**Product**

A soft, air-driven exoskeleton glove for the right hand. It helps people relearn piano playing after a stroke.

**Who needs it**

- Our rehabilitation research group builds 20 a year for its own trials, with participants and on a test stand.
- We need to move each digit separately and record how its tip touches the key.

**Targets**

- Each digit curls freely by at least 90 degrees toward the palm, and straightens by itself when vented.
- Fingertip force: 1.47 N at 0.28 MPa.
- A tip starts 10 mm above a white key (23.5 mm wide, 10 mm travel) and presses it fully within 0.5 s, without touching the next key.
- A 4 x 4 grid of pressure points under each fingertip.
- 50,000 keystrokes per digit.
- At most 220 g, with short tube and cable tails.
- Laid flat, within 200 x 190 x 20 mm, tails aside.
- Withstands 1.5 times the working pressure, and a 20 N tug on any tail.

**Must fit**

- Air at 0.14 to 0.28 MPa, one bench valve per digit, 1/8 inch push-in fittings (3.18 mm tube).
- Bench reader with eight lines per fingertip, on a keyed 2 x 20 header, 2.54 mm pitch, IEC 60603-13.
- Held on the hand by the wearer's cloth glove, or by a band on a stand. No screws.

**Environment**

- Indoors, near sweaty skin, wiped after each session.

**Maker**

- A university workshop with machining, printing, laser cutting, sheet metal, textile, polymer and electronics benches, and outside suppliers for moulding, machining and cable work.

# The design

**What a keystroke asks of a digit**

The longest digit is the hardest case for force. I make the middle finger 98 mm long. The web holds it 11 mm from its root, and the key pushes 6 mm short of its tip, so the lever is 81 mm and 1.47 N needs 119 N mm.

The shortest digit is the hardest case for travel. With a thumb of 80 mm, a 30 degree curl lowers the contact point by about 20 mm, which covers the 10 mm gap and the 10 mm key travel.

**A chamber that curls instead of swelling**

A plain silicone tube balloons. With a 4.7 mm radius and a 1.8 mm wall, its hoop stress at 0.28 MPa is 0.28 x 4.7 / 1.8 = 0.73 MPa, close to the modulus of soft silicone, about 1 MPa. A pleated chamber needs no winding, but a flat pleat wall 9.4 mm wide and 1.8 mm thick sees 0.28 x 9.4² / (2 x 1.8²) = 3.8 MPa in bending. It bulges too.

So I wind each chamber with carbon tow in two opposed helices of 3.8 mm pitch, and lay a fabric strip along its flat palm side. The tow stops the swelling and the strip stops the palm side from stretching. Only the back can lengthen, so the digit curls. Each strand carries about 0.28 x 13 x 3.8 / 4 = 3.5 N.

The core is 13 mm wide and 11 mm high, with a half-round back. The winding encloses 125 mm², centred 5 mm above the strip. Rubber keeps its volume, so the whole enclosed area works: 0.28 x 125 x 5 = 175 N mm. The key takes 119. I estimate a free curl of 2.25 degrees for each mm of bending length at full pressure, so a 30 degree bend of the middle finger takes another 37. The total is 156 of 175 N mm. A core scaled down to 0.9 gives only 128, which leaves 9 for bending the rubber.

There is no hinge, bearing, gear or return spring. The rubber straightens the vented digit.

**Digit lengths and a stiff tip**

Sensors and solder joints don't survive on a wall that bulges and bends. I fill the last 24 mm of each digit with a solid silicone cap and plug. What bends is the length between web and plug: 45 mm in the thumb, 63 mm in the middle finger. For 90 degrees at 2.25 degrees per mm a digit needs 40 mm, so 75 mm in all is the least. The thumb has 80 mm, the little finger 82, index and ring 88.

**Sixteen pressure points on eight lines**

Separate sensors with a common return need 17 wires per tip. A grid of four lengthwise and four crosswise threads needs eight, and five grids use exactly the 40 ways of the header. Between the stainless threads lies a carbon-filled polyolefin sheet whose resistance falls under pressure. The crossings are 2 x 3 mm apart. An acrylic foam frame keeps liquid silicone out of the stack during casting. The tow conducts, so the inner film runs on 5 mm behind the array as insulation.

A flat tip would meet a key with its end edge. The tip therefore has a pad 3 mm high, with a nose of 2.5 mm radius 6 mm from the end, and the edge ahead of it is cut back at 50 degrees. With the digit tilted 22 to 50 degrees, the nose leads that edge by 1.8 to 0.5 mm, and the key's force passes through the nose into the sheet.

**Leads that shorten with every curl**

The leads are single ways of the 40-way ribbon, zipped apart inside the wrist, so there is no joint in the palm. Four run along each digit's palm side in a 2.6 mm sleeve. They lie 1.65 mm inside the strip, and at a curl radius of 25.5 mm their path shortens by 1.65 / 25.5 = 6.5 %. A straight bundle would buckle, so this one swings 1.5 mm to either side and takes the change in its bends.

The four crosswise threads leave through the flank, and their leads return to the palm in a free loop. That keeps a second bundle off the digit's palm side, but the loop can snag.

**Five digits first, then the palm**

Casting the hand in one piece saves joints. But neighbouring finger roots are 19 mm apart, which leaves 6 mm between cores to pass the tow through, and one leak scraps the hand. I make five separate digits, test each, and cast the palm round their roots.

All rubber is the same 30 Shore A silicone, since it cures onto itself. It cures cold, so moulds have the true size. At 20 gloves a year, syringe-filled moulds are enough. They need a gate at the low end and vents at the high end. The core's mould parts where the half-round begins, and its chamber is open at the tip so that the casting rod can be drawn. Strips, films, tapes, frames and cloth patches are flat outlines for the laser.

**Holding tubes and ribbon in silicone**

Silicone doesn't bond to polyurethane tube or to the ribbon's PVC. Each tube is pressed into a tight collar and clamped by a nylon cable tie. Its end is hot-flanged to 4.6 mm inside the chamber, so air pressure seats it, and a pull on the tube bears on the chamber's root wall. The thumb's tube climbs over the other four in the palm.

The ribbon has open-weave cloth cemented to both faces. Silicone soaks into the cloth. The patches total about 1,770 mm², so a 20 N tug is a shear of 0.011 MPa.

**Bought parts**

Tube, tow, cable ties, ribbon, socket, heat-shrink and conductive yarn are bought. Valves, regulator, relief valve and reader stay on the bench. The digits have no end stops, so the bench must limit the pressure.

**Building and repairing it**

1. Zip and sleeve the ribbon; fit socket and cloth patches.
2. Laminate the arrays, solder and sleeve their joints, and read all points at the socket.
3. Cast each core, lay on its strip, wind and tie it.
4. Bed array and leads on the winding, and cast the skin.
5. Draw the rod, thread in the tube, tighten the tie, and inject cap and plug.
6. Bubble-test each loose digit at 0.03 MPa.
7. Cast the inner plate round the roots, the palm fill round the leads, then the plate's skin.
8. Prove each chamber at 0.42 MPa, with its digit held straight.

After step 7 nothing that is cast in can be reached. A leak, or a lead broken inside the rubber, means a new glove.

**Check against the brief**

- Curl of 90 degrees: estimated at 101 (thumb) to 142 (middle); to be tested, with the return when vented.
- 1.47 N: 156 of 175 N mm used in the middle finger at 30 degrees; to be tested.
- Keystroke in 0.5 s: the middle chamber holds about 4.4 cm³; to be tested with the bench valves.
- One key at a time: missed. The rubber is 16 mm wide, but the lead sleeves reach 12 mm to one side and the loops behind them 13 to 17 mm, and half a key is 11.75 mm. Striking off centre helps the index, middle and ring fingers. The little finger and its loop are together wider than a key, and the thumb, at 72 degrees to the middle finger, lies across the keys. Before release, the crosswise leads and their sleeves must be brought within the rubber's 16 mm, and the thumb must be turned toward the fingers. The model has neither change yet: its crosswise leads and sleeves still reach outside the rubber, and its thumb still stands at 72 degrees to the middle finger.
- 4 x 4 points: met. A keystroke loads mainly the front two crosswise threads, so the rear points say little.
- 50,000 keystrokes: to be tested; the leads and the cured joints at the roots are the likely limits.
- Mass: met, 191 of 220 g.
- Size: met. About 178 of 200 mm long and 18 of 20 mm thick over the pads; 163 mm across the rubber leaves 27 mm for the loops.
- 1.5 times pressure: to be tested on every glove.
- 20 N tug: to be tested, on tubes and socket as well.
- Tube and header fit: met, with 3.18 mm tube, a keyed 2 x 20 socket and no screws.
- Hold by glove or band: not shown. The model has neither, so their grip on the plate against 1.47 N at a tip must be worked out and tried before any trial.
- Wiping and sweat: to be tested where the sleeves leave the flank.

Two more weak spots remain. The four fingertips stand 37 to 40 mm apart, wider than neighbouring white keys, so a run on adjacent keys needs the hand to shift or the digits to yield sideways. This stays open: the fingers' headings, 12 degrees apart in the model, must be closed up before release until the tips match the keys. And until their leads are brought in, the free loops must be tucked into the wearer's glove; on a stand, which has none, they can snag.

design.py (build123d, millimetres) builds the pieces and their assembly, and ends with product, the parts list, where each made piece names the folder of its shop programs. Its other words: bodies: what moves as one, the first standing still; joins: how the copies of a body hold; cables: drawn only; order: each copy with the way it comes from, and how far; show: about six seconds of the product at work; stands: false if it is held, hung or bolted down; mounted: what a wall, door or bench holds; in_place: wound, tied or threaded where it sits; yearly: how many are made in a year; spec: the ratings, loads, sizes and flows of such a product.

FILE: design.py
"""Soft pneumatic hand exoskeleton, right hand: five fibre-wound silicone digits on a palm plate, with a 4 x 4 pressure array under each tip."""
import math
from functools import cache

from build123d import *


# Digits: root, heading and length. A digit's own x runs from its root to its tip.
ROOT = {"thumb": (-9, 37), "index": (43.5, 36), "middle": (49.5, 18), "ring": (49.5, -1), "little": (45, -19)}
HEADING = {"thumb": 82, "index": 22, "middle": 10, "ring": -2, "little": -14}
LENGTH = {"thumb": 80, "index": 88, "middle": 98, "ring": 88, "little": 82}
DIGITS = list(ROOT)
DIGIT_W = 16
DIGIT_H = 15
EDGE_R = 0.5
WEB_AT = 11  # the webs hold a digit this far from its root
STUB = 17  # the plate runs this far along each digit, past the webs

# The first casting (cores, inner plate) is 3 narrower and 4 thinner than the second (skins).
SKIN = 1.5  # on the flanks
SKIN_OVER, SKIN_UNDER = 1, 3  # on the back, and on the palm side, where the leads lie
CORE_W = DIGIT_W - 2 * SKIN
CORE_TOP = DIGIT_H - SKIN_OVER
WALL = 1.8  # round the air chamber
ROOT_WALL = 3
CORE_START = -2
CHAMBER_START = CORE_START + ROOT_WALL
CAP_T, CAP_R = 2.4, 1.5  # the tip is cast in a cup, which gives it a set shape
TIP_BEVEL = 50  # the tip's palm-side edge is cut back at this angle, so that it clears the key

# Reinforcement
STRIP_T = 0.3
STRIP_Z = SKIN_UNDER - STRIP_T
TOW_T = 0.2
TOW_Z = STRIP_Z - TOW_T
TOW_PITCH = 3.8
TOW_W = 1.2  # where the two helices cross
TOW_GAP = 0.5  # between them, on the flanks
TOW_PART = 4  # they part this far from the crest
RIB_H = 0.4  # moulded on the core's crest, between the turns
TOW_START = -1  # the tow turns back in a hitch of two close turns, round the strip and the core's solid root wall
TOW_END, CLOSE_TURNS = 4, 3  # the winding ends this far from the tip, in close turns
TIE_OFF_L, TIE_OFF_T = 2.8, 0.3
KNOT_R, KNOT_H = 1.1, 0.7  # on the crest, just under the skin
WOUND_ROOT = STUB + TOW_END + CLOSE_TURNS + TOW_PITCH  # as much of a winding as the plate has to enclose

# Palm plate
WRIST_R = 29.5
LITTLE_EDGE, THUMB_EDGE = 4, 66  # headings of the two edges that leave the wrist
LITTLE_BLEND, THUMB_BLEND = 30, 25
WEB_R = {"little": 2.8, "ring": 2.8, "middle": 2.8, "index": 10}  # between this digit and the next toward the thumb
RIM_R = 7.8

# Air: 1/8 inch polyurethane tube, for push-in fittings
TUBE_D, TUBE_BORE = 3.18, 1.59
INLET_Z = CORE_TOP - CORE_W / 2  # the tubes lie in the moulds' parting, where the core's half-round begins
COLLAR_D, COLLAR_L, COLLAR_BORE = 5.5, 8, 2.8  # 0.38 tight on the tube
FLANGE_D, FLANGE_MOUTH, FLANGE_T = 4.6, 2, 0.6  # the tube's end is flanged on a hot mandrel; the air presses it onto the root wall, and it can't be pulled out
TIE_AT = -6
TIE_W, TIE_T = 2.5, 1  # miniature cable tie
TIE_HEAD_W, TIE_HEAD_L, TIE_HEAD_H = 4.5, 4, 3.3
TIE_SQUEEZE = 0.6  # tie and tube squeeze the collar's wall by a third: 0.5 MPa or more on the tube, about twice the air's
PORT_D, PORT_PROUD, PORT_RUN = 4.6, 1.5, 3
PORT = {"thumb": (244, 65), "index": (144, -18), "middle": (173, -5), "ring": (199, 11), "little": (222, 36)}  # bearing round the wrist, heading inward
TUBE_OUTSIDE = {  # toward the valves, cut short
    "thumb": [(-19.5, -40), (-28, -58), (-38, -78)],
    "index": [(-42, 23.5), (-63, 31.5), (-82, 42), (-100, 54.5), (-116, 70)],
    "middle": [(-45, 5.5), (-63, 8.5), (-82, 11), (-100, 12), (-126, 12)],
    "ring": [(-44, -12.5), (-63, -13), (-81, -11.5), (-100, -8), (-126, 1)],
    "little": [(-34, -29), (-47, -41.5), (-62, -58), (-76, -76)],
}
TUBE_INSIDE = {  # the thumb's tube climbs over the other four
    "thumb": [(-9.5, -14, 10.5), (-9, -2, 11.5), (-10, 15, 10)],
    "index": [(-10, 16.5, 5.7), (10, 21.5, 6.5)],
    "middle": [(-10, 5.5, 7), (10, 10, 7)],
    "ring": [(-10, -5.5, 7), (10, -2.5, 7.5)],
    "little": [(-10, -12.5, 6.3), (5, -10.5, 6.5), (21, -12.5, 7.5)],
}

# Pressure array, on the palm side of each tip
ARRAY_L, ARRAY_W = 15, 10
ARRAY_MARGIN = 3  # of rubber before it, the cap included
ARRAY_AT = -(ARRAY_MARGIN + ARRAY_L / 2)  # its centre, from the tip
FILM_T, TAPE_T, SHEET_T = 0.1, 0.1, 0.2
FILM_FLAP, FILM_SIDE = 5, 1.2  # the inner film runs on behind and beside the array, between the bare threads and the conductive tow
YARN_W, YARN_T = 0.4, 0.2  # two-ply yarn, pressed flat
YARN_KNOT = 0.9  # a stopper knot on each crosswise thread bears on the array's far edge, and takes a pull on the free loop
SEAL_W, SEAL_T = 1.5, SHEET_T + 2 * YARN_T  # the border round the sensing sheet, which keeps the liquid silicone out
SHEET_L, SHEET_W = ARRAY_L - 2 * SEAL_W, ARRAY_W - 2 * SEAL_W
ROW_PITCH, COLUMN_PITCH = 2, 3
COLUMN_AHEAD = 0.5  # the crosswise threads are set toward the tip
FOUR = (-1.5, -0.5, 0.5, 1.5)
ROW_Z = TOW_Z - FILM_T - TAPE_T - YARN_T / 2
COLUMN_Z = ROW_Z - YARN_T - SHEET_T
ARRAY_Z = COLUMN_Z - YARN_T / 2 - TAPE_T - FILM_T
# A pad under the array, like a finger's pulp; its tail covers the row splices. A keystroke tilts the tip by 22 to 38 degrees.
# Up to 50 the pad's nose leads the cap by 0.5 or more, and the key's force passes through the nose's centre into the sensing sheet
PAD_END, PAD_W, PAD_H, PAD_R = -30, 12, 3, 2.4
NOSE_AT, NOSE_R = -6, 2.5
NOSE_Z = NOSE_R - PAD_H
ROW_TAIL, ROW_FLAT = 2, 0.2
COLUMN_OUT, COLUMN_BEND, COLUMN_TURN = 5.2, 1.5, 50  # the crosswise threads turn back inside the skin, and leave the flank in their sleeves
SPLICE_D, SPLICE_L, SPLICE_GRIP = 1, 3, 1.5
SLEEVE_D = 1.3
ROW_SLEEVE_L, ROW_SLEEVE_LAP = 4.5, 0.5  # its length, and how far it runs on over the thread
COLUMN_SLEEVE_L, COLUMN_SLEEVE_LAP = 8, 2  # this lap is cast into the flank, so that no thread lies bare
ROW_SPLICE_AT, ROW_SPLICE_Z = ARRAY_AT - ARRAY_L / 2 - ROW_TAIL, TOW_Z - 0.8
ROW_SLEEVE_END = ROW_SPLICE_AT + ROW_SLEEVE_LAP - ROW_SLEEVE_L
PLUG_END = ROW_SLEEVE_END  # the cap's plug fills the chamber this far, so the array and its solder joints lie on solid rubber that neither bulges nor bends

# The 40-way ribbon at 1.27 mm pitch. Inside the wrist it is zipped into single ways, which run on to the tips without a joint, in ten bundles of four.
WAYS, WAY_PITCH, WAY_D = 40, 1.27, 0.8
WAY_WEB = 0.65  # shallow troughs between the conductors
BUNDLE_D, LEAD_PITCH = 2.6, 1
BUNCH_D = math.sqrt(2) * LEAD_PITCH + WAY_D  # round the four bare ways
BUNDLE_GATHER, BUNDLE_FAN = 6, 7  # they bunch up from the ribbon's pitch, and spread again to the threads'
LEAD_Z = TOW_Z - BUNDLE_D / 2  # a bundle lies on the winding
CONDUIT_D = 4.4  # of silicone round a cast-in bundle: a cover of 0.9, which stands as a low ridge on the palm side
# The leads lie 1.65 inside the strip, so a full curl shortens their way by 6.5 %. They take that in a meander, which then swings up to 1.2 wider
MEANDER_STEP, MEANDER_SWING = 12, 1.5
THUMB_ENTRY = -3.3  # the thumb's meander starts this far off its axis, so that no bend of a bundle is under three diameters
# A side bundle leaves the plate on a straight: where this starts along and across its digit, its angle to the digit, and its length.
LOOP_EXIT = {"thumb": (-5, -10.7, -16, 6), "index": (-2, -9.3, -6, 13), "middle": (-2, -9.3, -6, 12), "ring": (-2, -9.1, -6, 14), "little": (-17, -13.5, -10, 4)}
LOOP_GATHER = {"thumb": (-32, -15.5, 10), "index": (-33, -12.5, -4), "middle": (-34, -12.5, 6), "ring": (-32, -11.5, 0), "little": (-32, -14.5, 7)}  # where its sleeve ends, from the tip
RIBBON_W = WAYS * WAY_PITCH
RIBBON_HEADING, RIBBON_OFFSET, RIBBON_L = 27, -2, 125
RIBBON_END = -3  # where the slits begin
RIBBON_Z = SKIN_UNDER / 2
RIBBON = Rot(0, 0, RIBBON_HEADING) * Pos(RIBBON_END, RIBBON_OFFSET, RIBBON_Z)
ANCHOR_T, ANCHOR_R, ANCHOR_W, ANCHOR_SHORT = 0.4, 27, 47, 1  # strain relief, on both faces of the ribbon

# Socket: IEC 60603-13, two rows of 20 at 2.54 mm
SOCKET_W, SOCKET_L, SOCKET_H, COVER_H = 55.4, 6, 8, 2.8  # the width is over the latches
PIN_PITCH, PIN_HOLE, PIN_DEPTH = 2.54, 1, 6
KEY_W, KEY_T, KEY_H = 3.8, 0.8, 5
LATCH_W, LATCH_T, LATCH_H = 3, 1.2, 5

# The hand's frame lies on its flat palm side, under the centre of the round wrist end. The socket stands on the floor.
HOVER = SOCKET_H - RIBBON_Z
HAND = Pos(0, 0, HOVER)

FROM_X = (Align.MIN, Align.CENTER, Align.CENTER)
ON_BASE = (Align.CENTER, Align.CENTER, Align.MIN)


def way(angle):
    return Vector(math.cos(math.radians(angle)), math.sin(math.radians(angle)), 0)


def root(digit):
    return Location((*ROOT[digit], 0), (0, 0, HEADING[digit]))


def tip(digit):
    return root(digit) * Pos(LENGTH[digit], 0, 0)


def spot(frame, x, y=0, z=0):
    return (frame * Pos(x, y, z)).position


def meet(a, a_heading, b, b_heading):
    """Where two lines in the palm's plane cross."""
    u, v = way(a_heading), way(b_heading)
    return a + u * ((b - a).cross(v).Z / u.cross(v).Z)


def s_curve(start, start_heading, end, end_heading, straight):
    """Two tangent arcs in the palm's plane, and a straight run after them."""
    first, last, chord = way(start_heading), way(end_heading), end - start
    along, bent = chord.dot(first + last), 2 * (1 - first.dot(last))
    leg = (math.sqrt(along**2 + bent * chord.dot(chord)) - along) / bent
    joint = (start + end + (first - last) * leg) / 2
    with BuildLine() as path:
        arc = TangentArc(start, joint, tangent=first)
        TangentArc(joint, end, tangent=arc % 1)
        Line(end, end + last * straight)
    return path.wire()


def entry(length):
    """How far off its axis a digit's bundle passes the root."""
    return THUMB_ENTRY if length == LENGTH["thumb"] else MEANDER_SWING


def meander(length):
    """The bundle's way from the core's root to the fan, in arcs that swing to either side in turn."""
    span = length + ROW_SLEEVE_END - BUNDLE_FAN - CORE_START
    steps, swing = round(span / MEANDER_STEP), math.copysign(MEANDER_SWING, entry(length))
    across = [entry(length), *[swing * (-1) ** k for k in range(1, steps)], 0]
    crests = [Vector(CORE_START + k * span / steps, y, LEAD_Z) for k, y in enumerate(across)]
    with BuildLine() as path:
        for crest, following in zip(crests, crests[1:]):
            arc = TangentArc(crest, (crest + following) / 2, tangent=(1, 0, 0))
            TangentArc(arc @ 1, following, tangent=arc % 1)
    return path.wire()


def square_to(path, distance=0):
    """The plane across a path in the palm's plane, with its x upward."""
    at, toward = (find(distance, PositionMode.LENGTH) for find in (path.position_at, path.tangent_at))
    return Plane(at, x_dir=(0, 0, 1), z_dir=toward)


def round_run(path, diameter=BUNDLE_D):
    """A bundle's sleeve along a path, or the conduit round it."""
    with BuildPart() as run:
        with BuildSketch(square_to(path)):
            Circle(diameter / 2)
        sweep(path=path)
    return run.part


def d_section(width, bottom, top, at):
    """A half-round back on a flat palm side, across the digit at x = at."""
    half = width / 2
    with BuildSketch(Plane.YZ.offset(at)) as section:
        with BuildLine():
            Polyline((half, top - half), (half, bottom), (-half, bottom), (-half, top - half))
            ThreePointArc((-half, top - half), (0, top), (half, top - half))
        make_face()
    return section.sketch


def chamber_section(at):
    return d_section(CORE_W - 2 * WALL, SKIN_UNDER + WALL, CORE_TOP - WALL, at)


def wrapped_section(at):
    """The core with its fabric strip: what the tow is wound on."""
    return d_section(CORE_W, STRIP_Z, CORE_TOP, at)


def wound_section(at):
    return d_section(CORE_W + 2 * TOW_T, TOW_Z, CORE_TOP + TOW_T, at)


# ---- Digits


def core_blank(length):
    with BuildPart() as blank:
        extrude(d_section(CORE_W, SKIN_UNDER, CORE_TOP, CORE_START), amount=length - CAP_T - CORE_START, dir=(1, 0, 0))
        with BuildSketch(Plane.YZ.offset(CORE_START)):
            with Locations((0, INLET_Z)):
                Circle(COLLAR_D / 2)
        extrude(amount=-COLLAR_L)
    return blank.part


def chamber(length, past=0):
    """The air chamber, open at the tip, and the tube's socket at its root."""
    with BuildPart() as room:
        extrude(chamber_section(CHAMBER_START), amount=length - CAP_T - CHAMBER_START + past, dir=(1, 0, 0))
        with BuildSketch(Plane.YZ.offset(CHAMBER_START)):
            with Locations((0, INLET_Z)):
                Circle(COLLAR_BORE / 2)
        extrude(amount=-(ROOT_WALL + COLLAR_L + past))
    return room.part


def make_core(length):
    """Low ribs on the crest set the winding's pitch."""
    with BuildPart() as core:
        add(core_blank(length))
        add(pitch_ribs(length))
        add(chamber(length), mode=Mode.SUBTRACT)
    return core.part


def make_strip(length):
    with BuildPart() as strip:
        with BuildSketch():
            with Locations((TOW_START, 0)):
                Rectangle(length - CAP_T - TOW_START, CORE_W, align=(Align.MIN, Align.CENTER))
        extrude(amount=STRIP_T)
    return strip.part


@cache
def winding_gap(on_back):
    """One gap between the opposed helices: a lens on the back or the flat side, which runs on round the flanks."""
    wide, narrow, flank, out = (TOW_PITCH - TOW_W) / 2, TOW_GAP / 2, CORE_W / 2, DIGIT_W / 2
    up, down = DIGIT_H, -SKIN_UNDER
    with BuildPart() as gap:
        with BuildSketch(Plane.XY.offset(STRIP_Z)):
            with BuildLine():
                for side in (1, -1):
                    ThreePointArc((side * narrow, -flank), (side * wide, 0), (side * narrow, flank))
                    Polyline((-narrow, side * flank), (-narrow, side * out), (narrow, side * out), (narrow, side * flank))
            make_face()
        extrude(amount=up if on_back else down)
        with BuildSketch(Plane.XY.offset(STRIP_Z)):
            Polygon((narrow / 2, TOW_PART), (narrow, flank), (narrow, out), (-narrow, out), (-narrow, flank), (-narrow / 2, TOW_PART), align=None)
            mirror(about=Plane.XZ)
        extrude(amount=down if on_back else up)
        extrude(wrapped_section(0), amount=TOW_PITCH, both=True, mode=Mode.SUBTRACT)
    return gap.part


@cache
def pitch_rib():
    """It fills the middle of a gap on the back, and guides the tow on either side."""
    with BuildPart() as rib:
        extrude(d_section(CORE_W + 2 * RIB_H, INLET_Z - WALL, CORE_TOP + RIB_H, 0), amount=TOW_PITCH / 2, both=True)
        add(winding_gap(True), mode=Mode.INTERSECT)
        Box(TOW_PITCH, 2 * TOW_PART, 2 * DIGIT_H, mode=Mode.INTERSECT)
    return rib.part


def gap_places(length):
    """On the back and on the flat side in turn."""
    turns = int((length - TOW_END - CLOSE_TURNS) / TOW_PITCH)
    return [Pos(TOW_W / 2 + k * TOW_PITCH / 2, 0, 0) for k in range(1, 2 * turns)]


def pitch_ribs(length):
    return [place * pitch_rib() for place in gap_places(length)[::2]]


def winding_gaps(length):
    return [place * winding_gap(k % 2 == 0) for k, place in enumerate(gap_places(length))]


@cache
def wound_core(length):
    """Core, strip and winding as one solid: the room that the second casting leaves for them."""
    with BuildPart() as wound:
        extrude(wound_section(TOW_START), amount=length - TOW_END - TOW_START, dir=(1, 0, 0))
        extrude(wrapped_section(length - TOW_END), amount=TOW_END - CAP_T, dir=(1, 0, 0))
        add(winding_gaps(length), mode=Mode.SUBTRACT)
        add(pitch_ribs(length))
    return wound.part


def make_winding(length):
    """One length of tow, wound from the tip to the root, hitched there, and wound back, so that both its ends lie at the tip.
    It crosses on the crest and on the flat side. The two helices are one band"""
    with BuildPart() as winding:
        extrude(wound_section(TOW_START), amount=length - TOW_END - TOW_START, dir=(1, 0, 0))
        extrude(wrapped_section(TOW_START), amount=length, dir=(1, 0, 0), mode=Mode.SUBTRACT)
        add(winding_gaps(length), mode=Mode.SUBTRACT)
    return winding.part


def tie_off_blank():
    with BuildPart() as blank:
        extrude(d_section(CORE_W + 2 * TIE_OFF_T, TOW_Z, CORE_TOP + TIE_OFF_T, -CAP_T), amount=TIE_OFF_L, dir=(-1, 0, 0))
        with Locations((-CAP_T - TIE_OFF_L / 2, 0, CORE_TOP + KNOT_H - KNOT_R)):
            Sphere(KNOT_R, rotation=(0, 90, 0))
    return blank.part


def make_tie_off():
    """A whipping with a knot on the crest, which holds both ends of the tow and the strip at the tip. Over the array it lies flat."""
    with BuildPart() as tie_off:
        add(tie_off_blank())
        extrude(wrapped_section(0), amount=CAP_T + 2 * TIE_OFF_L, dir=(-1, 0, 0), mode=Mode.SUBTRACT)
        extrude(wound_section(-TOW_END), amount=TIE_OFF_L, dir=(-1, 0, 0), mode=Mode.SUBTRACT)
    return tie_off.part


def skin_blank(start, end):
    with BuildPart() as blank:
        extrude(d_section(DIGIT_W, 0, DIGIT_H, start), amount=end - start, dir=(1, 0, 0))
        fillet(blank.edges().filter_by(Axis.X).group_by(Axis.Z)[0], EDGE_R)
    return blank.part


def tip_bevel():
    """What is cut back under the tip, from the array's front edge on."""
    rise = 2 * ARRAY_MARGIN * math.tan(math.radians(TIP_BEVEL))
    with BuildPart() as wedge:
        with BuildSketch(Plane.XZ):
            Polygon((-ARRAY_MARGIN, 0), (ARRAY_MARGIN, 0), (ARRAY_MARGIN, rise), align=None)
        extrude(amount=DIGIT_W, both=True)
    return wedge.part


@cache
def finger_pad():
    """A round nose under the front of the sensing sheet, and one long arc that fades into the palm side. In the tip's frame."""
    front, lowest = (NOSE_AT + NOSE_R, NOSE_Z), (NOSE_AT, -PAD_H)
    with BuildPart() as pad:
        with BuildSketch(Plane.XZ):
            with BuildLine():
                TangentArc(lowest, front, tangent=(1, 0))
                TangentArc(lowest, (PAD_END, 0), tangent=(-1, 0))
                Polyline(front, (front[0], PAD_H), (PAD_END, PAD_H), (PAD_END, 0))
            make_face()
        extrude(amount=PAD_W / 2, both=True)
        fillet(pad.edges().filter_by(GeomType.CIRCLE), PAD_R)
    return pad.part


@cache
def fingertip():
    """The outside of a skin from the fan to the cap, in the tip's frame. The conduit runs out into the pad."""
    start = ROW_SLEEVE_END - BUNDLE_FAN
    with BuildPart() as blank:
        add(skin_blank(start, -CAP_T))
        add(tip_bevel(), mode=Mode.SUBTRACT)
        add(finger_pad())
        add(round_run(Edge.make_line((start, 0, LEAD_Z), (ROW_SPLICE_AT, 0, LEAD_Z)), CONDUIT_D))
    return blank.part


@cache
def padded_skin(length):
    """The outside of a digit's skin, with the conduit along its palm side."""
    with BuildPart() as blank:
        add(round_run(meander(length), CONDUIT_D))
        split(bisect_by=Plane.YZ.offset(STUB), keep=Keep.TOP)
        add(skin_blank(STUB, length + ROW_SLEEVE_END - BUNDLE_FAN))
        add(Pos(length, 0, 0) * fingertip())
    return blank.part


@cache
def tip_inserts():
    """The sealed array with its threads, sleeves and leads, in the tip's frame. The sleeves are shrunk shut.
    Their bed of silicone adhesive, which fills the narrow gaps between the leads and up to the strip, counts with them"""
    fan = ((ROW_SLEEVE_END - BUNDLE_FAN, BUNCH_D, LEAD_Z - BUNCH_D / 2), (ROW_SLEEVE_END, len(FOUR) * ROW_PITCH, ROW_SPLICE_Z - SPLICE_D / 2))
    with BuildPart() as inserts:
        for at, width, bottom in fan:
            with BuildSketch(Plane.YZ.offset(at)):
                with Locations((0, SKIN_UNDER)):
                    Rectangle(width, SKIN_UNDER - bottom, align=(Align.CENTER, Align.MAX))
        loft()
        with Locations((ROW_SLEEVE_END, FILM_SIDE / 2, SKIN_UNDER)):
            Box(-ROW_SLEEVE_END - ARRAY_MARGIN, ARRAY_W + FILM_SIDE, SKIN_UNDER - ROW_Z + YARN_T, align=(Align.MIN, Align.CENTER, Align.MAX))
        with Locations((ARRAY_AT, 0, ARRAY_Z)):
            Box(ARRAY_L, ARRAY_W, TOW_Z - ARRAY_Z, align=ON_BASE)
        add([place * make_row_thread() for place in ROWS])
        add([place * make_column_thread() for place in COLUMNS])
        add([place * sleeve_blank(ROW_SLEEVE_L, ROW_SLEEVE_LAP) for place in ROW_SPLICES])
        add([place * sleeve_blank(COLUMN_SLEEVE_L, COLUMN_SLEEVE_LAP) for place in COLUMN_SPLICES])
    return inserts.part


def bedded_bundle(length):
    """A bundle on its digit. The silicone adhesive that beds it and the array on the winding fills the gaps between the turns above them; it isn't drawn"""
    path, half, up = meander(length), BUNDLE_D / 2, SKIN_UNDER - LEAD_Z
    with BuildPart() as bedded:
        with BuildSketch(square_to(path)):
            with BuildLine():
                Polyline((0, half), (up, half), (up, -half), (0, -half))
                ThreePointArc((0, -half), (-half, 0), (0, half))
            make_face()
        sweep(path=path)
    return bedded.part


def skin_inserts(length):
    end = Pos(length, 0, 0)
    return [end * tip_inserts(), bedded_bundle(length), end * tie_off_blank(), wound_core(length)]


def make_skin(length):
    with BuildPart() as skin:
        add(padded_skin(length))
        for insert in skin_inserts(length):
            add(insert, mode=Mode.SUBTRACT)
    return skin.part


def make_tip_cap():
    """Its plug is cured onto 630 mm2 of the chamber's wall, where the air's 17 N is a shear of 0.03 MPa"""
    with BuildPart() as cap:
        extrude(d_section(DIGIT_W, 0, DIGIT_H, -CAP_T), amount=CAP_T, dir=(1, 0, 0))
        fillet(cap.faces().sort_by(Axis.X)[-1].edges(), CAP_R)
        add(tip_bevel(), mode=Mode.SUBTRACT)
        extrude(chamber_section(PLUG_END), amount=-CAP_T - PLUG_END, dir=(1, 0, 0))
    return cap.part


# ---- Pressure arrays: film, tape, four lengthwise threads, sensing sheet in its seal, four crosswise threads, tape, film


def array_layer(length, width, thickness):
    with BuildPart() as layer:
        with BuildSketch():
            Rectangle(length, width)
        extrude(amount=thickness)
    return layer.part


def make_inner_film():
    return array_layer(ARRAY_L + FILM_FLAP, ARRAY_W + FILM_SIDE, FILM_T)


def make_outer_film():
    return array_layer(ARRAY_L, ARRAY_W, FILM_T)


def make_adhesive_layer():
    return array_layer(ARRAY_L, ARRAY_W, TAPE_T)


def make_sensing_sheet():
    return array_layer(SHEET_L, SHEET_W, SHEET_T)


def make_array_seal():
    """A frame of soft adhesive that joins the two tapes all round. The threads are rolled into it where they leave"""
    with BuildPart() as seal:
        with BuildSketch():
            Rectangle(ARRAY_L, ARRAY_W)
            Rectangle(SHEET_L, SHEET_W, mode=Mode.SUBTRACT)
        extrude(amount=SEAL_T)
    return seal.part


def make_row_thread():
    """Behind the array it steps down to the level of its splice."""
    drop, edge = ROW_SPLICE_Z - ROW_Z, -ARRAY_L / 2
    line = [(SHEET_L / 2, 0), (edge - ROW_FLAT, 0), (edge - ROW_TAIL + ROW_SLEEVE_LAP, drop), (edge - ROW_TAIL - SPLICE_GRIP, drop)]
    with BuildPart() as thread:
        with BuildSketch(Plane.XZ):
            Polygon(*[(x, z + YARN_T / 2) for x, z in line], *[(x, z - YARN_T / 2) for x, z in line[::-1]], align=None)
        extrude(amount=YARN_W / 2, both=True)
    return thread.part


def column_path():
    with BuildLine() as path:
        Line((0, (ARRAY_W + YARN_KNOT) / 2), (0, -COLUMN_OUT))
        bend = JernArc((0, -COLUMN_OUT), (0, -1), COLUMN_BEND, -COLUMN_TURN)
        Line(bend @ 1, bend @ 1 + (bend % 1) * (COLUMN_SLEEVE_LAP + SPLICE_GRIP))
    return path.wire()


def make_column_thread():
    path = column_path()
    with BuildPart() as thread:
        with BuildSketch(square_to(path)):
            Rectangle(YARN_T, YARN_W)
        sweep(path=path)
        with BuildSketch(square_to(path)):
            Circle(YARN_KNOT / 2)
        extrude(amount=YARN_KNOT / 2, both=True)
    return thread.part


def make_splice():
    """The solder joint between a thread and the stripped end of its lead."""
    with BuildPart() as splice:
        with BuildSketch(Plane.YZ):
            Circle(SPLICE_D / 2)
        extrude(amount=SPLICE_L)
        Box(SPLICE_GRIP, YARN_W, YARN_T, align=FROM_X, mode=Mode.SUBTRACT)
    return splice.part


def sleeve_blank(length, lap):
    with BuildPart() as blank:
        with BuildSketch(Plane.YZ.offset(-lap)):
            Circle(SLEEVE_D / 2)
        extrude(amount=length)
    return blank.part


def make_sleeve(length, lap):
    """Heat-shrink over a splice. Its ends, which close on thread and lead, are drawn straight"""
    with BuildPart() as sleeve:
        add(sleeve_blank(length, lap))
        with BuildSketch(Plane.YZ.offset(-lap)):
            Circle(SPLICE_D / 2)
        extrude(amount=length, mode=Mode.SUBTRACT)
    return sleeve.part


# Places of the array's pieces, from the tip
INNER_FILM, OUTER_FILM = Pos(ARRAY_AT - FILM_FLAP / 2, FILM_SIDE / 2, TOW_Z - FILM_T), Pos(ARRAY_AT, 0, ARRAY_Z)
TAPES = [Pos(ARRAY_AT, 0, z) for z in (ROW_Z + YARN_T / 2, ARRAY_Z + FILM_T)]
SHEET, SEAL = Pos(ARRAY_AT, 0, COLUMN_Z + YARN_T / 2), Pos(ARRAY_AT, 0, COLUMN_Z - YARN_T / 2)
ROWS = [Pos(ARRAY_AT, k * ROW_PITCH, ROW_Z) for k in FOUR]
COLUMNS = [Pos(ARRAY_AT + COLUMN_AHEAD + k * COLUMN_PITCH, 0, COLUMN_Z) for k in FOUR]
ROW_SPLICES = [Location((ROW_SPLICE_AT, k * ROW_PITCH, ROW_SPLICE_Z), (0, 0, 180)) for k in FOUR]
COLUMN_SPLICES = [place * Location(column_path() @ 1, (0, 0, -90 - COLUMN_TURN)) * Pos(-SPLICE_GRIP, 0, 0) for place in COLUMNS]


# ---- Leads


def ribbon_group(digit, side):
    """Where four ways are zipped off inside the wrist: each digit has its cast-in bundle, then its side bundle."""
    return spot(RIBBON, 0, RIBBON_W / 2 - (2 * DIGITS.index(digit) + side + 0.5) * 4 * WAY_PITCH, LEAD_Z - RIBBON_Z)


def past_gather(path):
    return path.trim(BUNDLE_GATHER / path.length, 1)


def gathered_run(path):
    """A bundle from the ribbon on: its four single ways start side by side, bunch up two by two, and enter their sleeve. They are drawn as one"""
    flat, bunched = Vector(LEAD_PITCH, 3 * WAY_PITCH + LEAD_PITCH, RIBBON_Z - LEAD_Z), Vector(LEAD_PITCH + WAY_D, BUNCH_D, 0)
    with BuildPart() as run:
        for share in (0, 0.5, 1):
            high, wide, lift = flat + (bunched - flat) * share
            with BuildSketch(square_to(path, share * BUNDLE_GATHER)):
                with Locations((lift, 0)):
                    SlotOverall(wide, high, rotation=90)
        loft()
        add(round_run(past_gather(path)))
    return run.part


def conduit(path):
    """The silicone round a bundle in the palm. It swells out of the palm side where the ways bunch up."""
    with BuildPart() as run:
        for distance, diameter in ((0, LEAD_Z), (BUNDLE_GATHER, CONDUIT_D)):
            with BuildSketch(square_to(path, distance)):
                Circle(diameter / 2)
        loft()
        add(round_run(past_gather(path), CONDUIT_D))
    return run.part


def palm_path(digit):
    """A cast-in bundle's way from the ribbon to its digit's root."""
    return s_curve(ribbon_group(digit, 0), RIBBON_HEADING, spot(root(digit), CORE_START - BUNDLE_D, entry(LENGTH[digit]), LEAD_Z), HEADING[digit], BUNDLE_D)


@cache
def bundle_sleeve(digit):
    with BuildPart() as sleeve:
        add(gathered_run(palm_path(digit)))
        add(root(digit) * round_run(meander(LENGTH[digit])))
    return sleeve.part


@cache
def bundle_fan():
    """The four leads spread from their sleeve to the splices, in the tip's frame: the upper two go to the outer threads."""
    start = ROW_SLEEVE_END - BUNDLE_FAN
    with BuildPart() as fan:
        for k in FOUR:
            across, level = math.copysign(LEAD_PITCH / 2, k), LEAD_Z + (abs(k) - 1) * LEAD_PITCH
            with BuildLine():
                spread = Spline((start, across, level), (ROW_SLEEVE_END, k * ROW_PITCH, ROW_SPLICE_Z), tangents=[(1, 0, 0), (1, 0, 0)])
                Line(spread @ 1, (ROW_SPLICE_AT - SPLICE_L, k * ROW_PITCH, ROW_SPLICE_Z))
            with BuildSketch(Plane.YZ.offset(start)):
                with Locations((across, level)):
                    Circle(WAY_D / 2)
            sweep()
    return fan.part


def make_bundle(digit):
    """Four ways of the ribbon in a round sleeve, through the palm and along the digit's palm side to the lengthwise threads."""
    with BuildPart() as bundle:
        add(bundle_sleeve(digit))
        add(tip(digit) * bundle_fan())
    return bundle.part


def side_path(digit, past=0):
    along, across, angle, straight = LOOP_EXIT[digit]
    return s_curve(ribbon_group(digit, 1), RIBBON_HEADING, spot(root(digit), along, across, LEAD_Z), HEADING[digit] + angle, straight + past)


@cache
def make_side_bundle(digit):
    """The four ways for the crosswise threads, cast in as far as the plate's edge, where their free loop begins."""
    return gathered_run(side_path(digit))


@cache
def make_ribbon():
    """As far as the slits. A ridge lies over each conductor, on both faces."""
    step, crest, trough = WAY_PITCH / 4, WAY_D / 2, WAY_WEB / 2
    middle, first = (crest + trough) / 2, (WAY_PITCH - RIBBON_W) / 2
    with BuildPart() as ribbon:
        with BuildSketch(Plane.YZ):
            with BuildLine():
                for k in range(2 * WAYS - 1):
                    y = first + 2 * k * step
                    for side in (1, -1):
                        ThreePointArc((y - step, side * middle), (y, side * (trough if k % 2 else crest)), (y + step, side * middle))
                for side in (1, -1):
                    ThreePointArc((side * (first - step), middle), (side * (first - step - trough), 0), (side * (first - step), -middle))
            make_face()
        extrude(amount=-RIBBON_L)
    return ribbon.part


def make_ribbon_anchor(thickness=ANCHOR_T):
    """A patch of open-weave cloth, cemented to the ribbon. Silicone doesn't hold on PVC, but it soaks into the cloth,
    which takes a pull on the ribbon into the palm and keeps the thin cover from peeling"""
    with BuildPart() as anchor:
        with BuildSketch():
            with Locations((-RIBBON_END, -RIBBON_OFFSET)):
                Circle(ANCHOR_R)
            with Locations((-ANCHOR_SHORT, 0)):
                Rectangle(ANCHOR_R, ANCHOR_W, align=(Align.MAX, Align.CENTER), mode=Mode.INTERSECT)
        extrude(amount=thickness)
    return anchor.part


ANCHORS = [RIBBON * Pos(0, 0, z) for z in (-WAY_D / 2 - ANCHOR_T, WAY_D / 2)]


def anchored_end():
    """Both patches, and the ribbon between them with its troughs full of cement."""
    return ANCHORS[0] * make_ribbon_anchor(2 * ANCHOR_T + WAY_D)


def make_socket():
    """Insulation-displacement socket with its cover latched down, mouth toward the palm side."""
    ribbon = Pos(RIBBON_L - SOCKET_L / 2, 0, 0) * make_ribbon()
    with BuildPart() as socket:
        with BuildSketch(Plane.XY.offset(-SOCKET_H)):
            RectangleRounded(SOCKET_L, SOCKET_W - LATCH_T, EDGE_R)
        extrude(amount=SOCKET_H + COVER_H)
        chamfer(socket.faces().sort_by(Axis.Z)[0].edges() + socket.faces().sort_by(Axis.Z)[-1].edges(), 0.3)
        with Locations((-SOCKET_L / 2, 0, -SOCKET_H)):
            Box(2 * KEY_T, KEY_W, KEY_H, align=ON_BASE)
        with Locations(*[(0, side * (SOCKET_W - LATCH_T) / 2, COVER_H - LATCH_H - EDGE_R) for side in (1, -1)]):
            Box(LATCH_W, LATCH_T, LATCH_H, align=ON_BASE)
        with BuildSketch(Plane.XY.offset(-SOCKET_H)):
            with GridLocations(PIN_PITCH, PIN_PITCH, 2, WAYS // 2):
                Rectangle(PIN_HOLE, PIN_HOLE)
        extrude(amount=PIN_DEPTH, mode=Mode.SUBTRACT)
        add(ribbon, mode=Mode.SUBTRACT)
    return socket.part


# ---- Air tubes and their seals


def port_plane(digit):
    """Where a tube passes the wrist edge, facing inward."""
    bearing, heading = PORT[digit]
    return Plane(way(bearing) * WRIST_R + Vector(0, 0, INLET_Z), x_dir=(0, 0, 1), z_dir=way(heading))


@cache
def tube_path(digit):
    at, inward = port_plane(digit).origin, port_plane(digit).z_dir
    outside = [Vector(x, y, INLET_Z) for x, y in TUBE_OUTSIDE[digit][::-1]]
    collar = spot(root(digit), CORE_START - COLLAR_L - 1, 0, INLET_Z)
    with BuildLine() as path:
        Spline(*outside, at - inward * PORT_RUN, tangents=[(outside[1] - outside[0]).normalized(), inward])
        Line(at - inward * PORT_RUN, at + inward * PORT_RUN)
        Spline(at + inward * PORT_RUN, *TUBE_INSIDE[digit], collar, tangents=[inward, way(HEADING[digit])])
        Line(collar, spot(root(digit), CHAMBER_START, 0, INLET_Z))
    return path.wire()


@cache
def tube_blank(digit, bore=0):
    path = tube_path(digit)
    with BuildPart() as tube:
        with BuildSketch(Plane(path @ 0, x_dir=(0, 0, 1), z_dir=path % 0)):
            Circle(TUBE_D / 2)
            if bore:
                Circle(bore / 2, mode=Mode.SUBTRACT)
        sweep(path=path)
    return tube.part


def make_tube(digit):
    with BuildPart() as tube:
        add(tube_blank(digit, TUBE_BORE))
        with BuildSketch(Plane(spot(root(digit), CHAMBER_START, 0, INLET_Z), x_dir=(0, 0, 1), z_dir=way(HEADING[digit]))):
            Circle(FLANGE_D / 2)
            Circle(FLANGE_MOUTH / 2, mode=Mode.SUBTRACT)
        extrude(amount=FLANGE_T)
    return tube.part


def tie_blank():
    inside = (COLLAR_D - TIE_SQUEEZE) / 2
    with BuildPart() as blank:
        with BuildSketch(Plane.YZ):
            Circle(inside + TIE_T)
        extrude(amount=TIE_W / 2, both=True)
        with Locations((0, 0, inside - TIE_SQUEEZE)):
            Box(TIE_HEAD_W, TIE_HEAD_L, TIE_SQUEEZE + TIE_HEAD_H, align=ON_BASE)
    return blank.part


def make_inlet_tie():
    """Drawn tight round the collar, its tail cut off."""
    with BuildPart() as tie:
        add(tie_blank())
        with BuildSketch(Plane.YZ):
            Circle((COLLAR_D - TIE_SQUEEZE) / 2)
        extrude(amount=TIE_HEAD_W, both=True, mode=Mode.SUBTRACT)
    return tie.part


def inlet(digit):
    """A tie's head lies to the side, away from the plate's edge."""
    return root(digit) * Pos(TIE_AT, 0, INLET_Z) * Rot(-90 if digit == "little" else 90, 0, 0)


# ---- Palm plate


@cache
def plate_blank(inset, bottom):
    """The plate with the roots of its digits, less an even inset; its back rounds over into the digits' half-round."""
    half, wrist = DIGIT_W / 2 - inset, WRIST_R - inset
    flank = lambda digit, side: (spot(root(digit), 0, side * half), HEADING[digit])
    little_edge, thumb_edge = (way(LITTLE_EDGE - 90) * wrist, LITTLE_EDGE), (way(THUMB_EDGE + 90) * wrist, THUMB_EDGE)
    corners = [(meet(*thumb_edge, *little_edge), wrist), (meet(*little_edge, *flank("little", -1)), LITTLE_BLEND + inset)]
    for digit, beside in zip(DIGITS[::-1], [*DIGITS[-2::-1], None]):
        corners += [(spot(root(digit), STUB, side * half), 0) for side in (-1, 1)]
        corners.append((meet(*flank(digit, 1), *flank(beside, -1)), WEB_R[digit] + inset) if beside else (meet(*flank(digit, 1), *thumb_edge), THUMB_BLEND + inset))
    ends = [spot(root(digit), STUB) for digit in DIGITS]
    rim = lambda face: [edge for edge in face.edges() if all(math.hypot(edge.center().X - end.X, edge.center().Y - end.Y) > 1 for end in ends)]
    with BuildPart() as plate:
        with BuildSketch(Plane.XY.offset(bottom)) as outline:
            Polygon(*[(corner.X, corner.Y) for corner, _ in corners], align=None)
            for corner, radius in corners:
                if radius:
                    fillet(outline.vertices().sort_by_distance(corner)[0], radius)
        extrude(amount=(CORE_TOP if inset else DIGIT_H) - bottom)
        fillet(rim(plate.faces().sort_by(Axis.Z)[-1]), RIM_R - inset)
        if not inset:
            fillet(rim(plate.faces().sort_by(Axis.Z)[0]), EDGE_R)
    return plate.part


@cache
def plate_inside(bottom):
    """What the plate's skin encloses; it ends at the cores' roots."""
    reach = 2 * WRIST_R
    front = [spot(root(digit), CORE_START, side * DIGIT_W / 2) for digit in DIGITS[::-1] for side in (-1, 1)]
    with BuildPart() as plate:
        add(plate_blank(SKIN, bottom))
        with BuildSketch():
            Polygon(*[(corner.X, corner.Y) for corner in front], (-reach, 0), (0, -reach), align=None)
        extrude(amount=DIGIT_H, both=True, mode=Mode.INTERSECT)
    return plate.part


@cache
def filled_plate():
    """Inner plate and palm fill as one solid, with the ten conduits on its palm side."""
    with BuildPart() as plate:
        add([conduit(path) for digit in DIGITS for path in (palm_path(digit), side_path(digit))])
        add(plate_inside(-SKIN_UNDER), mode=Mode.INTERSECT)
        add(plate_inside(0))
    return plate.part


def make_inner_plate():
    """Cast round the collars, ties and tubes of the five finished digits."""
    with BuildPart() as plate:
        add(plate_inside(SKIN_UNDER))
        add([root(digit) * core_blank(LENGTH[digit]) for digit in DIGITS], mode=Mode.SUBTRACT)
        add([inlet(digit) * tie_blank() for digit in DIGITS], mode=Mode.SUBTRACT)
        for digit in DIGITS:
            add(tube_blank(digit), mode=Mode.SUBTRACT)
    return plate.part


def make_palm_fill():
    """The layer under the inner plate, which buries the bundles and the ribbon's anchors."""
    with BuildPart() as fill:
        add(filled_plate())
        split(bisect_by=Plane.XY.offset(SKIN_UNDER), keep=Keep.BOTTOM)
        add([bundle_sleeve(digit) for digit in DIGITS], mode=Mode.SUBTRACT)
        add([make_side_bundle(digit) for digit in DIGITS], mode=Mode.SUBTRACT)
        add(anchored_end(), mode=Mode.SUBTRACT)
        add(RIBBON * make_ribbon(), mode=Mode.SUBTRACT)
    return fill.part


@cache
def plate_skin_blank():
    """The plate's outside, with the conduits out to its edge, and a small collar round each tube."""
    with BuildPart() as plate:
        add([conduit(path) for digit in DIGITS for path in (palm_path(digit), side_path(digit, past=CONDUIT_D))])
        add([root(digit) * round_run(meander(LENGTH[digit]), CONDUIT_D) for digit in DIGITS])
        add(plate_blank(EDGE_R / 2, -SKIN_UNDER), mode=Mode.INTERSECT)
        add(plate_blank(0, 0))
        with BuildSketch(*[port_plane(digit).offset(-PORT_PROUD) for digit in DIGITS]):
            Circle(PORT_D / 2)
        extrude(amount=PORT_PROUD + PORT_RUN)
    return plate.part


def make_plate_skin():
    with BuildPart() as plate:
        add(plate_skin_blank())
        add(plate_inside(-SKIN), mode=Mode.SUBTRACT)
        add([root(digit) * core_blank(LENGTH[digit]) for digit in DIGITS], mode=Mode.SUBTRACT)
        add([root(digit) * bedded_bundle(LENGTH[digit]) for digit in DIGITS], mode=Mode.SUBTRACT)
        add([make_side_bundle(digit) for digit in DIGITS], mode=Mode.SUBTRACT)
        with BuildSketch(*[port_plane(digit) for digit in DIGITS]):
            Circle(TUBE_D / 2)
        extrude(amount=PORT_RUN, both=True, mode=Mode.SUBTRACT)
        add(RIBBON * make_ribbon(), mode=Mode.SUBTRACT)
        add([root(digit) * wound_core(WOUND_ROOT) for digit in DIGITS], mode=Mode.SUBTRACT)
    return plate.part


# ---- Drives, wiring and product

NAME = {digit: digit.title() for digit in DIGITS}
KIND = {"thumb": "Thumb", "index": "Index and ring", "middle": "Middle", "ring": "Index and ring", "little": "Little"}
BAR = 2.8
# 0.28 MPa on the 125 mm2 inside the winding, 5 mm above the strip, gives 0.18 N m. Against a key that is 1.47 N at the tip.
TIP_NEWTONS = 1.47
CURL_PER_MM = 2.25  # free, the same moment curls a digit by so many degrees for each mm of chamber between its webs and its plug
CURL_SPEED = 180  # degrees a second
KEYSTROKE, GRASP = 30, 70
POLE_AT = 0.5  # the pole is the one for this share of the range
POLE_AHEAD = 6  # and is set this far toward the tip, so that the turn spreads over the whole digit


def curl(digit):
    """A digit's range, and the pole about which its tip turns: under the length that bends, just past its middle."""
    bending = LENGTH[digit] + PLUG_END - WEB_AT
    turn = math.radians(POLE_AT * CURL_PER_MM * bending)
    below = bending / turn - bending / 2 / math.tan(turn / 2)
    return round(CURL_PER_MM * bending), placed(root(digit), WEB_AT + bending / 2 + POLE_AHEAD, 0, STRIP_Z - below)


def placed(frame, x, y=0, z=0):
    return list(spot(HAND * frame, x, y, z))


def own(digit, piece):
    """The digit's copy of a piece that differs with its length."""
    return f"{KIND[digit]} {piece}-{2 if digit == 'ring' else 1}"


def shared(digit, piece, count=1):
    """The digit's copies of a piece that all five share."""
    return [f"{piece}-{DIGITS.index(digit) * count + k + 1}" for k in range(count)]

def digit_product(digit):
    """Bodies, joins, joints and steps of one digit."""
    core, skin, strip, winding = (own(digit, piece) for piece in ("core", "skin", "strip", "winding"))
    tube, bundle, side_bundle = (f"{NAME[digit]} {piece}-1" for piece in ("tube", "bundle", "side bundle"))
    cap, tie_off, sheet, seal, tie = (shared(digit, piece)[0] for piece in ("Tip cap", "Tie off", "Sensing sheet", "Array seal", "Inlet tie"))
    films, tapes = shared(digit, "Inner film") + shared(digit, "Outer film"), shared(digit, "Adhesive layer", 2)
    rows, columns, row_sleeves, column_sleeves = (shared(digit, piece, 4) for piece in ("Row thread", "Column thread", "Row sleeve", "Column sleeve"))
    splices, pad = shared(digit, "Splice", 8), f"{digit} pad"
    along, across, up, down = list(way(HEADING[digit])), list(way(HEADING[digit] + 90)), [0, 0, 1], [0, 0, -1]
    outward = list(way(HEADING[digit] - 90 - COLUMN_TURN))
    (reach, pole), torque = curl(digit), round(TIP_NEWTONS * LENGTH[digit] / 1000, 2)
    bend = {"type": "hinge", "on": "palm", "at": pole, "axis": across, "range": [0, reach]}
    tilt = way(KEYSTROKE - 90)
    touch = placed(tip(digit), NOSE_AT + NOSE_R * tilt.X, 0, NOSE_Z + NOSE_R * tilt.Y)
    return {
        "bodies": {digit: [core, skin, cap, strip, winding, bundle], pad: [tie_off, *films, *tapes, sheet, seal, *rows, *columns, *splices, *row_sleeves, *column_sleeves]},
        "joins": [
            *[[cap, copy, "overmould"] for copy in (core, skin)],
            # The skin is also cured onto the core between the turns, and the strip is wetted onto the core
            *[[skin, copy, "overmould"] for copy in (winding, strip, bundle, tie_off, films[1], *column_sleeves)],
            *[[winding, copy, "glue"] for copy in (bundle, films[0])],  # bedded in silicone adhesive, so that they stay in place in the pour
            *[["Inner plate-1", copy, "overmould"] for copy in (core, tube, tie)],
            *[["Plate skin-1", copy, "overmould"] for copy in (core, skin, winding, strip, bundle, side_bundle, tube)],
            *[["Palm fill-1", copy, "overmould"] for copy in (bundle, side_bundle)],
            [tube, core, "press"], [tie, core, "clamp"], [tie_off, winding, "tie"], [tie_off, strip, "tie"],
            # Between the threads the tapes also stick to the sensing sheet
            *[[copy, tape, "glue"] for film, tape in zip(films, tapes) for copy in (film, seal)],
            *[[tapes[0], row, "glue"] for row in rows],
            *[[tapes[1], column, "glue"] for column in columns],
            *[[thread, splice, "solder"] for thread, splice in zip(rows + columns, splices)],  # the threads' ends are tinned beforehand, with a flux for stainless steel
            *[[bundle, splice, "solder"] for splice in splices[:4]],
            *[[sleeve, splice, "press"] for sleeve, splice in zip(row_sleeves + column_sleeves, splices)],  # shrunk on
        ],
        "joints": [{"name": digit, "moves": digit, "flexes": core, **bend}, {"name": f"{digit} skin", "moves": pad, "flexes": skin, **bend}],
        "couples": [{"follows": f"{digit} skin", "drive": digit, "ratio": 1, "between": [tie_off, core]}],
        # This cloth and these cords are cast in along their whole length, and bend with the digit
        "slings": [[copy, "palm", pad] for copy in (strip, winding, bundle)],
        # The drive is the air in the core's chamber, fed by the tube; the rubber straightens the vented digit
        "drives": [{"joint": digit, "by": [tube, core], "rated": torque, "peak": torque, "speed": CURL_SPEED}],
        "tools": [{"on": skin, "at": touch, "payload_kg": round(TIP_NEWTONS / 9.81, 2)}],
        # The chamber is a dead end: the air comes and goes by the one tube, and "out" lies just short of the plug
        "flows": [{"of": "air", "bar": BAR, "in": list(tube_path(digit).position_at(2, PositionMode.LENGTH) + HAND.position), "out": placed(tip(digit), PLUG_END - WALL, 0, INLET_Z), "bore": 1.5}],
        "loads": [{"in": core, "bar": BAR}, {"on": skin, "newtons": TIP_NEWTONS, "way": up, "at": touch}],
        "laminating": [
            {"group": f"{digit} rows", "steps": [{"put": [films[0]]}, *[{"put": layer, "from": down, "travel": 5} for layer in ([tapes[0]], rows)]]},
            {"group": f"{digit} sheet", "steps": [{"put": [seal]}, {"put": [sheet], "from": up, "travel": 5}]},
            {"group": f"{digit} array", "steps": [
                {"put": [films[1]]},
                *[{"put": layer, "from": up, "travel": 5} for layer in ([tapes[1]], columns, [f"@{digit} sheet"], [f"@{digit} rows"])],
            ]},
        ],
        "splicing": [
            {"put": row_sleeves, "from": along, "travel": 8},  # they wait further up the leads until the joints are made
            {"put": splices[:4], "from": along, "travel": 5},
            {"put": [f"@{digit} array"], "from": along, "travel": 10},
            {"put": splices[4:], "from": outward, "travel": 5},
            {"put": column_sleeves, "from": outward, "travel": 10},
        ],
        "winding": [
            {"group": f"{digit} wound core", "steps": [
                {"put": [core]},
                {"put": [strip], "from": down, "travel": 10},
                {"put": [winding], "in_place": "wound"},
                {"put": [tie_off], "in_place": "tied"},
            ]},
            {"put": [f"@{digit} wound core"], "from": up, "travel": 20},
            {"put": [skin], "in_place": "poured"},
        ],
        "closing": [
            {"put": [tube], "in_place": "threaded"},
            {"put": [tie], "in_place": "tied"},
            {"put": [cap], "in_place": "poured"},
        ],
    }


def side_leads(digit):
    """The free loop from a side bundle's end to the crosswise threads: the same four ways, two by two in their sleeve."""
    path, pad = side_path(digit), f"{digit} pad"
    back, across, angle = LOOP_GATHER[digit]
    gather, heading = spot(tip(digit), back, across, LEAD_Z), way(HEADING[digit] + angle)
    inward = -way(HEADING[digit] - 90 - COLUMN_TURN)

    def point(body, at, toward, aside=0, lift=0):
        return [body, list(at + Vector(-toward.Y, toward.X, 0) * aside + Vector(0, 0, HOVER + lift)), list(toward)]

    def loop(aside=0, lift=0):
        return [point("palm", path @ 1, path % 1, aside, lift), point(pad, gather, heading, aside, lift)]

    cables = [{"d": BUNDLE_D, "finish": "#dcdcd8 plastic", "through": loop()}]
    for splice, (aside, lift) in zip(COLUMN_SPLICES, ((1, -1), (1, 1), (-1, -1), (-1, 1))):
        ends = [point(pad, spot(tip(digit) * splice, x), inward) for x in (COLUMN_SLEEVE_L - COLUMN_SLEEVE_LAP + WAY_D, SPLICE_L)]
        cables.append({"d": WAY_D, "finish": "#e2dfd9 plastic", "through": [*loop(aside * LEAD_PITCH / 2, lift * LEAD_PITCH / 2), *ends]})
    return cables


if __name__ == "__main__":
    cores, skins, strips, windings = ({length: make(length) for length in set(LENGTH.values())} for make in (make_core, make_skin, make_strip, make_winding))
    tip_cap, tie_off, inlet_tie, array_seal, ribbon_anchor = make_tip_cap(), make_tie_off(), make_inlet_tie(), make_array_seal(), make_ribbon_anchor()
    inner_film, outer_film, adhesive_layer, sensing_sheet = make_inner_film(), make_outer_film(), make_adhesive_layer(), make_sensing_sheet()
    row_thread, column_thread, splice = make_row_thread(), make_column_thread(), make_splice()
    row_sleeve, column_sleeve = make_sleeve(ROW_SLEEVE_L, ROW_SLEEVE_LAP), make_sleeve(COLUMN_SLEEVE_L, COLUMN_SLEEVE_LAP)
    on = {digit: HAND * root(digit) for digit in DIGITS}
    tips = [HAND * tip(digit) for digit in DIGITS]
    under = Pos(0, 0, STRIP_Z)
    assembly = Compound(children=[
        HAND * make_plate_skin(),  # Plate skin-1
        HAND * make_inner_plate(),  # Inner plate-1
        HAND * make_palm_fill(),  # Palm fill-1
        on["thumb"] * cores[LENGTH["thumb"]],  # Thumb core-1
        on["index"] * cores[LENGTH["index"]],  # Index and ring core-1
        on["middle"] * cores[LENGTH["middle"]],  # Middle core-1
        on["ring"] * cores[LENGTH["ring"]],  # Index and ring core-2
        on["little"] * cores[LENGTH["little"]],  # Little core-1
        on["thumb"] * skins[LENGTH["thumb"]],  # Thumb skin-1
        on["index"] * skins[LENGTH["index"]],  # Index and ring skin-1
        on["middle"] * skins[LENGTH["middle"]],  # Middle skin-1
        on["ring"] * skins[LENGTH["ring"]],  # Index and ring skin-2
        on["little"] * skins[LENGTH["little"]],  # Little skin-1
        on["thumb"] * under * strips[LENGTH["thumb"]],  # Thumb strip-1
        on["index"] * under * strips[LENGTH["index"]],  # Index and ring strip-1
        on["middle"] * under * strips[LENGTH["middle"]],  # Middle strip-1
        on["ring"] * under * strips[LENGTH["ring"]],  # Index and ring strip-2
        on["little"] * under * strips[LENGTH["little"]],  # Little strip-1
        on["thumb"] * windings[LENGTH["thumb"]],  # Thumb winding-1
        on["index"] * windings[LENGTH["index"]],  # Index and ring winding-1
        on["middle"] * windings[LENGTH["middle"]],  # Middle winding-1
        on["ring"] * windings[LENGTH["ring"]],  # Index and ring winding-2
        on["little"] * windings[LENGTH["little"]],  # Little winding-1
        HAND * make_tube("thumb"),  # Thumb tube-1
        HAND * make_tube("index"),  # Index tube-1
        HAND * make_tube("middle"),  # Middle tube-1
        HAND * make_tube("ring"),  # Ring tube-1
        HAND * make_tube("little"),  # Little tube-1
        HAND * make_bundle("thumb"),  # Thumb bundle-1
        HAND * make_bundle("index"),  # Index bundle-1
        HAND * make_bundle("middle"),  # Middle bundle-1
        HAND * make_bundle("ring"),  # Ring bundle-1
        HAND * make_bundle("little"),  # Little bundle-1
        HAND * make_side_bundle("thumb"),  # Thumb side bundle-1
        HAND * make_side_bundle("index"),  # Index side bundle-1
        HAND * make_side_bundle("middle"),  # Middle side bundle-1
        HAND * make_side_bundle("ring"),  # Ring side bundle-1
        HAND * make_side_bundle("little"),  # Little side bundle-1
        *[end * tip_cap for end in tips],  # Tip cap
        *[end * tie_off for end in tips],  # Tie off
        *[HAND * inlet(digit) * inlet_tie for digit in DIGITS],  # Inlet tie
        *[end * INNER_FILM * inner_film for end in tips],  # Inner film
        *[end * OUTER_FILM * outer_film for end in tips],  # Outer film
        *[end * place * adhesive_layer for end in tips for place in TAPES],  # Adhesive layer
        *[end * SHEET * sensing_sheet for end in tips],  # Sensing sheet
        *[end * SEAL * array_seal for end in tips],  # Array seal
        *[end * place * row_thread for end in tips for place in ROWS],  # Row thread
        *[end * place * column_thread for end in tips for place in COLUMNS],  # Column thread
        *[end * place * splice for end in tips for place in ROW_SPLICES + COLUMN_SPLICES],  # Splice
        *[end * place * row_sleeve for end in tips for place in ROW_SPLICES],  # Row sleeve
        *[end * place * column_sleeve for end in tips for place in COLUMN_SPLICES],  # Column sleeve
        HAND * RIBBON * make_ribbon(),  # Ribbon cable-1
        *[HAND * place * ribbon_anchor for place in ANCHORS],  # Ribbon anchor
        HAND * RIBBON * Pos(SOCKET_L / 2 - RIBBON_L, 0, 0) * make_socket(),  # Socket-1
    ])

EACH = [digit_product(digit) for digit in DIGITS]
every = lambda key: [item for one in EACH for item in one[key]]
folder = lambda name: name.lower().replace(" ", "_")
CABLE = "40-way high-flex ribbon cable, 28 AWG 19/40, 1.27 mm pitch"
silicone = lambda name, tint: {name: {"folder": folder(name), "material": "silicone", "finish": f"{tint} silicone rubber"}}

pieces = {**silicone("Plate skin", "#bcb0ba clear"), **silicone("Inner plate", "#c9b6c0 clear"), **silicone("Palm fill", "#c4b6bf milky"), **silicone("Tip cap", "#3c5c68 clear")}
for kind in dict.fromkeys(KIND.values()):
    pieces |= {
        **silicone(f"{kind} core", "#77758c clear"),
        **silicone(f"{kind} skin", "#3a4c64 clear"),
        f"{kind} strip": {"folder": folder(f"{kind} strip"), "material": "fabric", "finish": "#7d7b90 fabric"},  # blackout curtain fabric, its warp along the digit
        f"{kind} winding": {"bought": "1K carbon fibre tow, as cord", "material": "carbon fibre cord", "finish": "#161c28 fabric", "grams": 0.2},
    }
for name in NAME.values():
    pieces |= {
        f"{name} tube": {"bought": "polyurethane air tube 3.18 x 1.59 mm, 7 bar", "material": "TPU", "finish": "#b52a35 rubber", "tube": TUBE_D},
        # Both bundles are lengths of the one ribbon, drawn with the heat-shrink that gathers them
        f"{name} bundle": {"bought": CABLE, "material": "PVC and copper cord", "finish": "#e2dfd9 plastic", "grams": 1.1},
        f"{name} side bundle": {"bought": CABLE, "material": "PVC and copper cord", "finish": "#e2dfd9 plastic", "grams": 0.5},
    }
pieces |= {
    "Tie off": {"bought": "1K carbon fibre tow, as cord", "material": "carbon fibre cord", "finish": "#161c28 fabric", "grams": 0.03},
    "Inlet tie": {"bought": "nylon cable tie 2.5 x 1 mm", "material": "PA6", "finish": "#cfc0c8 plastic"},
    "Inner film": {"folder": "inner_film", "material": "PET", "finish": "clear"},
    "Outer film": {"folder": "outer_film", "material": "PET", "finish": "clear"},
    "Adhesive layer": {"folder": "adhesive_layer", "material": "PET", "finish": "clear"},  # double-sided tape: acrylic adhesive on this carrier
    "Sensing sheet": {"folder": "sensing_sheet", "material": "PP", "finish": "black plastic"},
    "Array seal": {"folder": "array_seal", "material": "foam", "finish": "grey foam"},  # closed-cell acrylic foam tape, adhesive throughout
    "Ribbon anchor": {"folder": "ribbon_anchor", "material": "fabric", "finish": "#c4b6bf fabric"},
    "Row thread": {"bought": "two-ply conductive stainless yarn", "material": "stainless steel 316", "finish": "stainless steel"},
    "Column thread": {"bought": "two-ply conductive stainless yarn", "material": "stainless steel 316", "finish": "stainless steel"},
    "Splice": {"bought": "tinned copper solder splice 1 x 3 mm", "material": "copper", "finish": "tin"},
    "Row sleeve": {"bought": "thin-wall polyolefin heat-shrink tube", "material": "LDPE", "finish": "clear"},
    "Column sleeve": {"bought": "clear polyolefin heat-shrink tube, 3 to 1", "material": "LDPE", "finish": "clear"},
    "Ribbon cable": {"bought": CABLE, "material": "PVC", "finish": "#d2bcb0 plastic", "grams": 10},
    "Socket": {"bought": "IDC socket connector 2 x 20, 2.54 mm, keyed", "material": "PBT-GF30", "finish": "#d5cdc8 plastic", "grams": 6},
}

product = {
    "name": "Soft robotic rehabilitation glove",
    "yearly": 20,
    "pieces": pieces,
    "bodies": {"palm": ["Plate skin-1"], **{name: copies for one in EACH for name, copies in one["bodies"].items()}},
    "joins": [*every("joins"), ["Socket-1", "Ribbon cable-1", "crimp"],  # its contacts cut into the ribbon as the cover is pressed home
              *[["Ribbon cable-1", anchor, "glue"] for anchor in ("Ribbon anchor-1", "Ribbon anchor-2")],  # vinyl cement
              *[["Palm fill-1", copy, "overmould"] for copy in ("Inner plate-1", "Ribbon cable-1", "Ribbon anchor-1", "Ribbon anchor-2")],
              *[["Plate skin-1", copy, "overmould"] for copy in ("Inner plate-1", "Palm fill-1", "Ribbon cable-1")]],
    **{key: every(key) for key in ("joints", "couples", "slings", "drives", "tools")},
    # Supply and controller stand on the bench and are left out: the unit ends at its five tubes and its socket.
    # Air, 0.14 to 0.28 MPa: one 24 V 3/2 valve for each digit, by that digit's tube.
    # The bench needs a regulator, a relief valve and a stop button that cuts the 24 V, so that all digits vent and straighten
    # Sensor rail, 3.3 V at under 5 mA from the multiplexer board: eight ways of the ribbon for each array, from thumb (1 to 8) to little finger (33 to 40)
    # Of each eight, four reach the lengthwise threads by the digit's bundle, and four the crosswise threads by its side bundle and the loop below.
    "cables": [cable for digit in DIGITS for cable in side_leads(digit)],
    "order": [
        # The ribbon is zipped, bundled and sleeved, and gets its socket and anchors.
        {"put": ["Ribbon cable-1", *[f"{name} {piece}-1" for name in NAME.values() for piece in ("bundle", "side bundle")]]},
        {"put": ["Socket-1"], "from": list(-way(RIBBON_HEADING)), "travel": 15},  # slid on open, then pressed shut
        {"put": ["Ribbon anchor-1"], "from": [0, 0, -1], "travel": 5},
        {"put": ["Ribbon anchor-2"], "from": [0, 0, 1], "travel": 5},
        # The threads are tinned at one end, washed and dried. A jig with a comb on each side holds each four taut at their pitch while they are pressed onto their tape.
        # In the jig's pocket, the sheet in its seal and then the layer of lengthwise threads are laid on the crosswise ones from above, and rolled shut.
        *every("laminating"),
        # A metal clip shields each array while its eight joints are soldered and sleeved; its 16 taxels are then read at the socket.
        *every("splicing"),
        # Each core stays on its casting rod, on which it is spun and wound by itself and then centred in its skin's mould.
        *every("winding"),
        # The rod is drawn, the tube is threaded in through the open tip up to its flange, and cap and plug are injected as one measured shot.
        *every("closing"),
        # The five digits are still loose on their leads, and their roots have no skin yet: they get only a bubble test at 0.03 MPa, and a test for shorts to the tow.
        # Every casting is injected into its shut and vented mould, round what is there.
        {"put": ["Inner plate-1"], "in_place": "poured"},
        {"put": ["Palm fill-1"], "in_place": "poured"},
        {"put": ["Plate skin-1"], "in_place": "poured"},
        # Once the plate's skin has cured, each chamber is proved at 1.5 times the working pressure, with its digit held straight in a split sleeve.
    ],
    "show": [
        *[{"move": {other: KEYSTROKE if other == digit else 0 for other in DIGITS}, "seconds": 0.6} for digit in DIGITS],
        {"move": dict.fromkeys(DIGITS, GRASP), "seconds": 1.8},
        {"move": dict.fromkeys(DIGITS, 0), "seconds": 1.2},
    ],
    "stands": False,
    "mounted": ["Plate skin-1"],  # the wearer's glove holds it on the hand, or a band round the plate on a stand
    "spec": {"grams": 191, "flows": every("flows"), "loads": every("loads")},
}
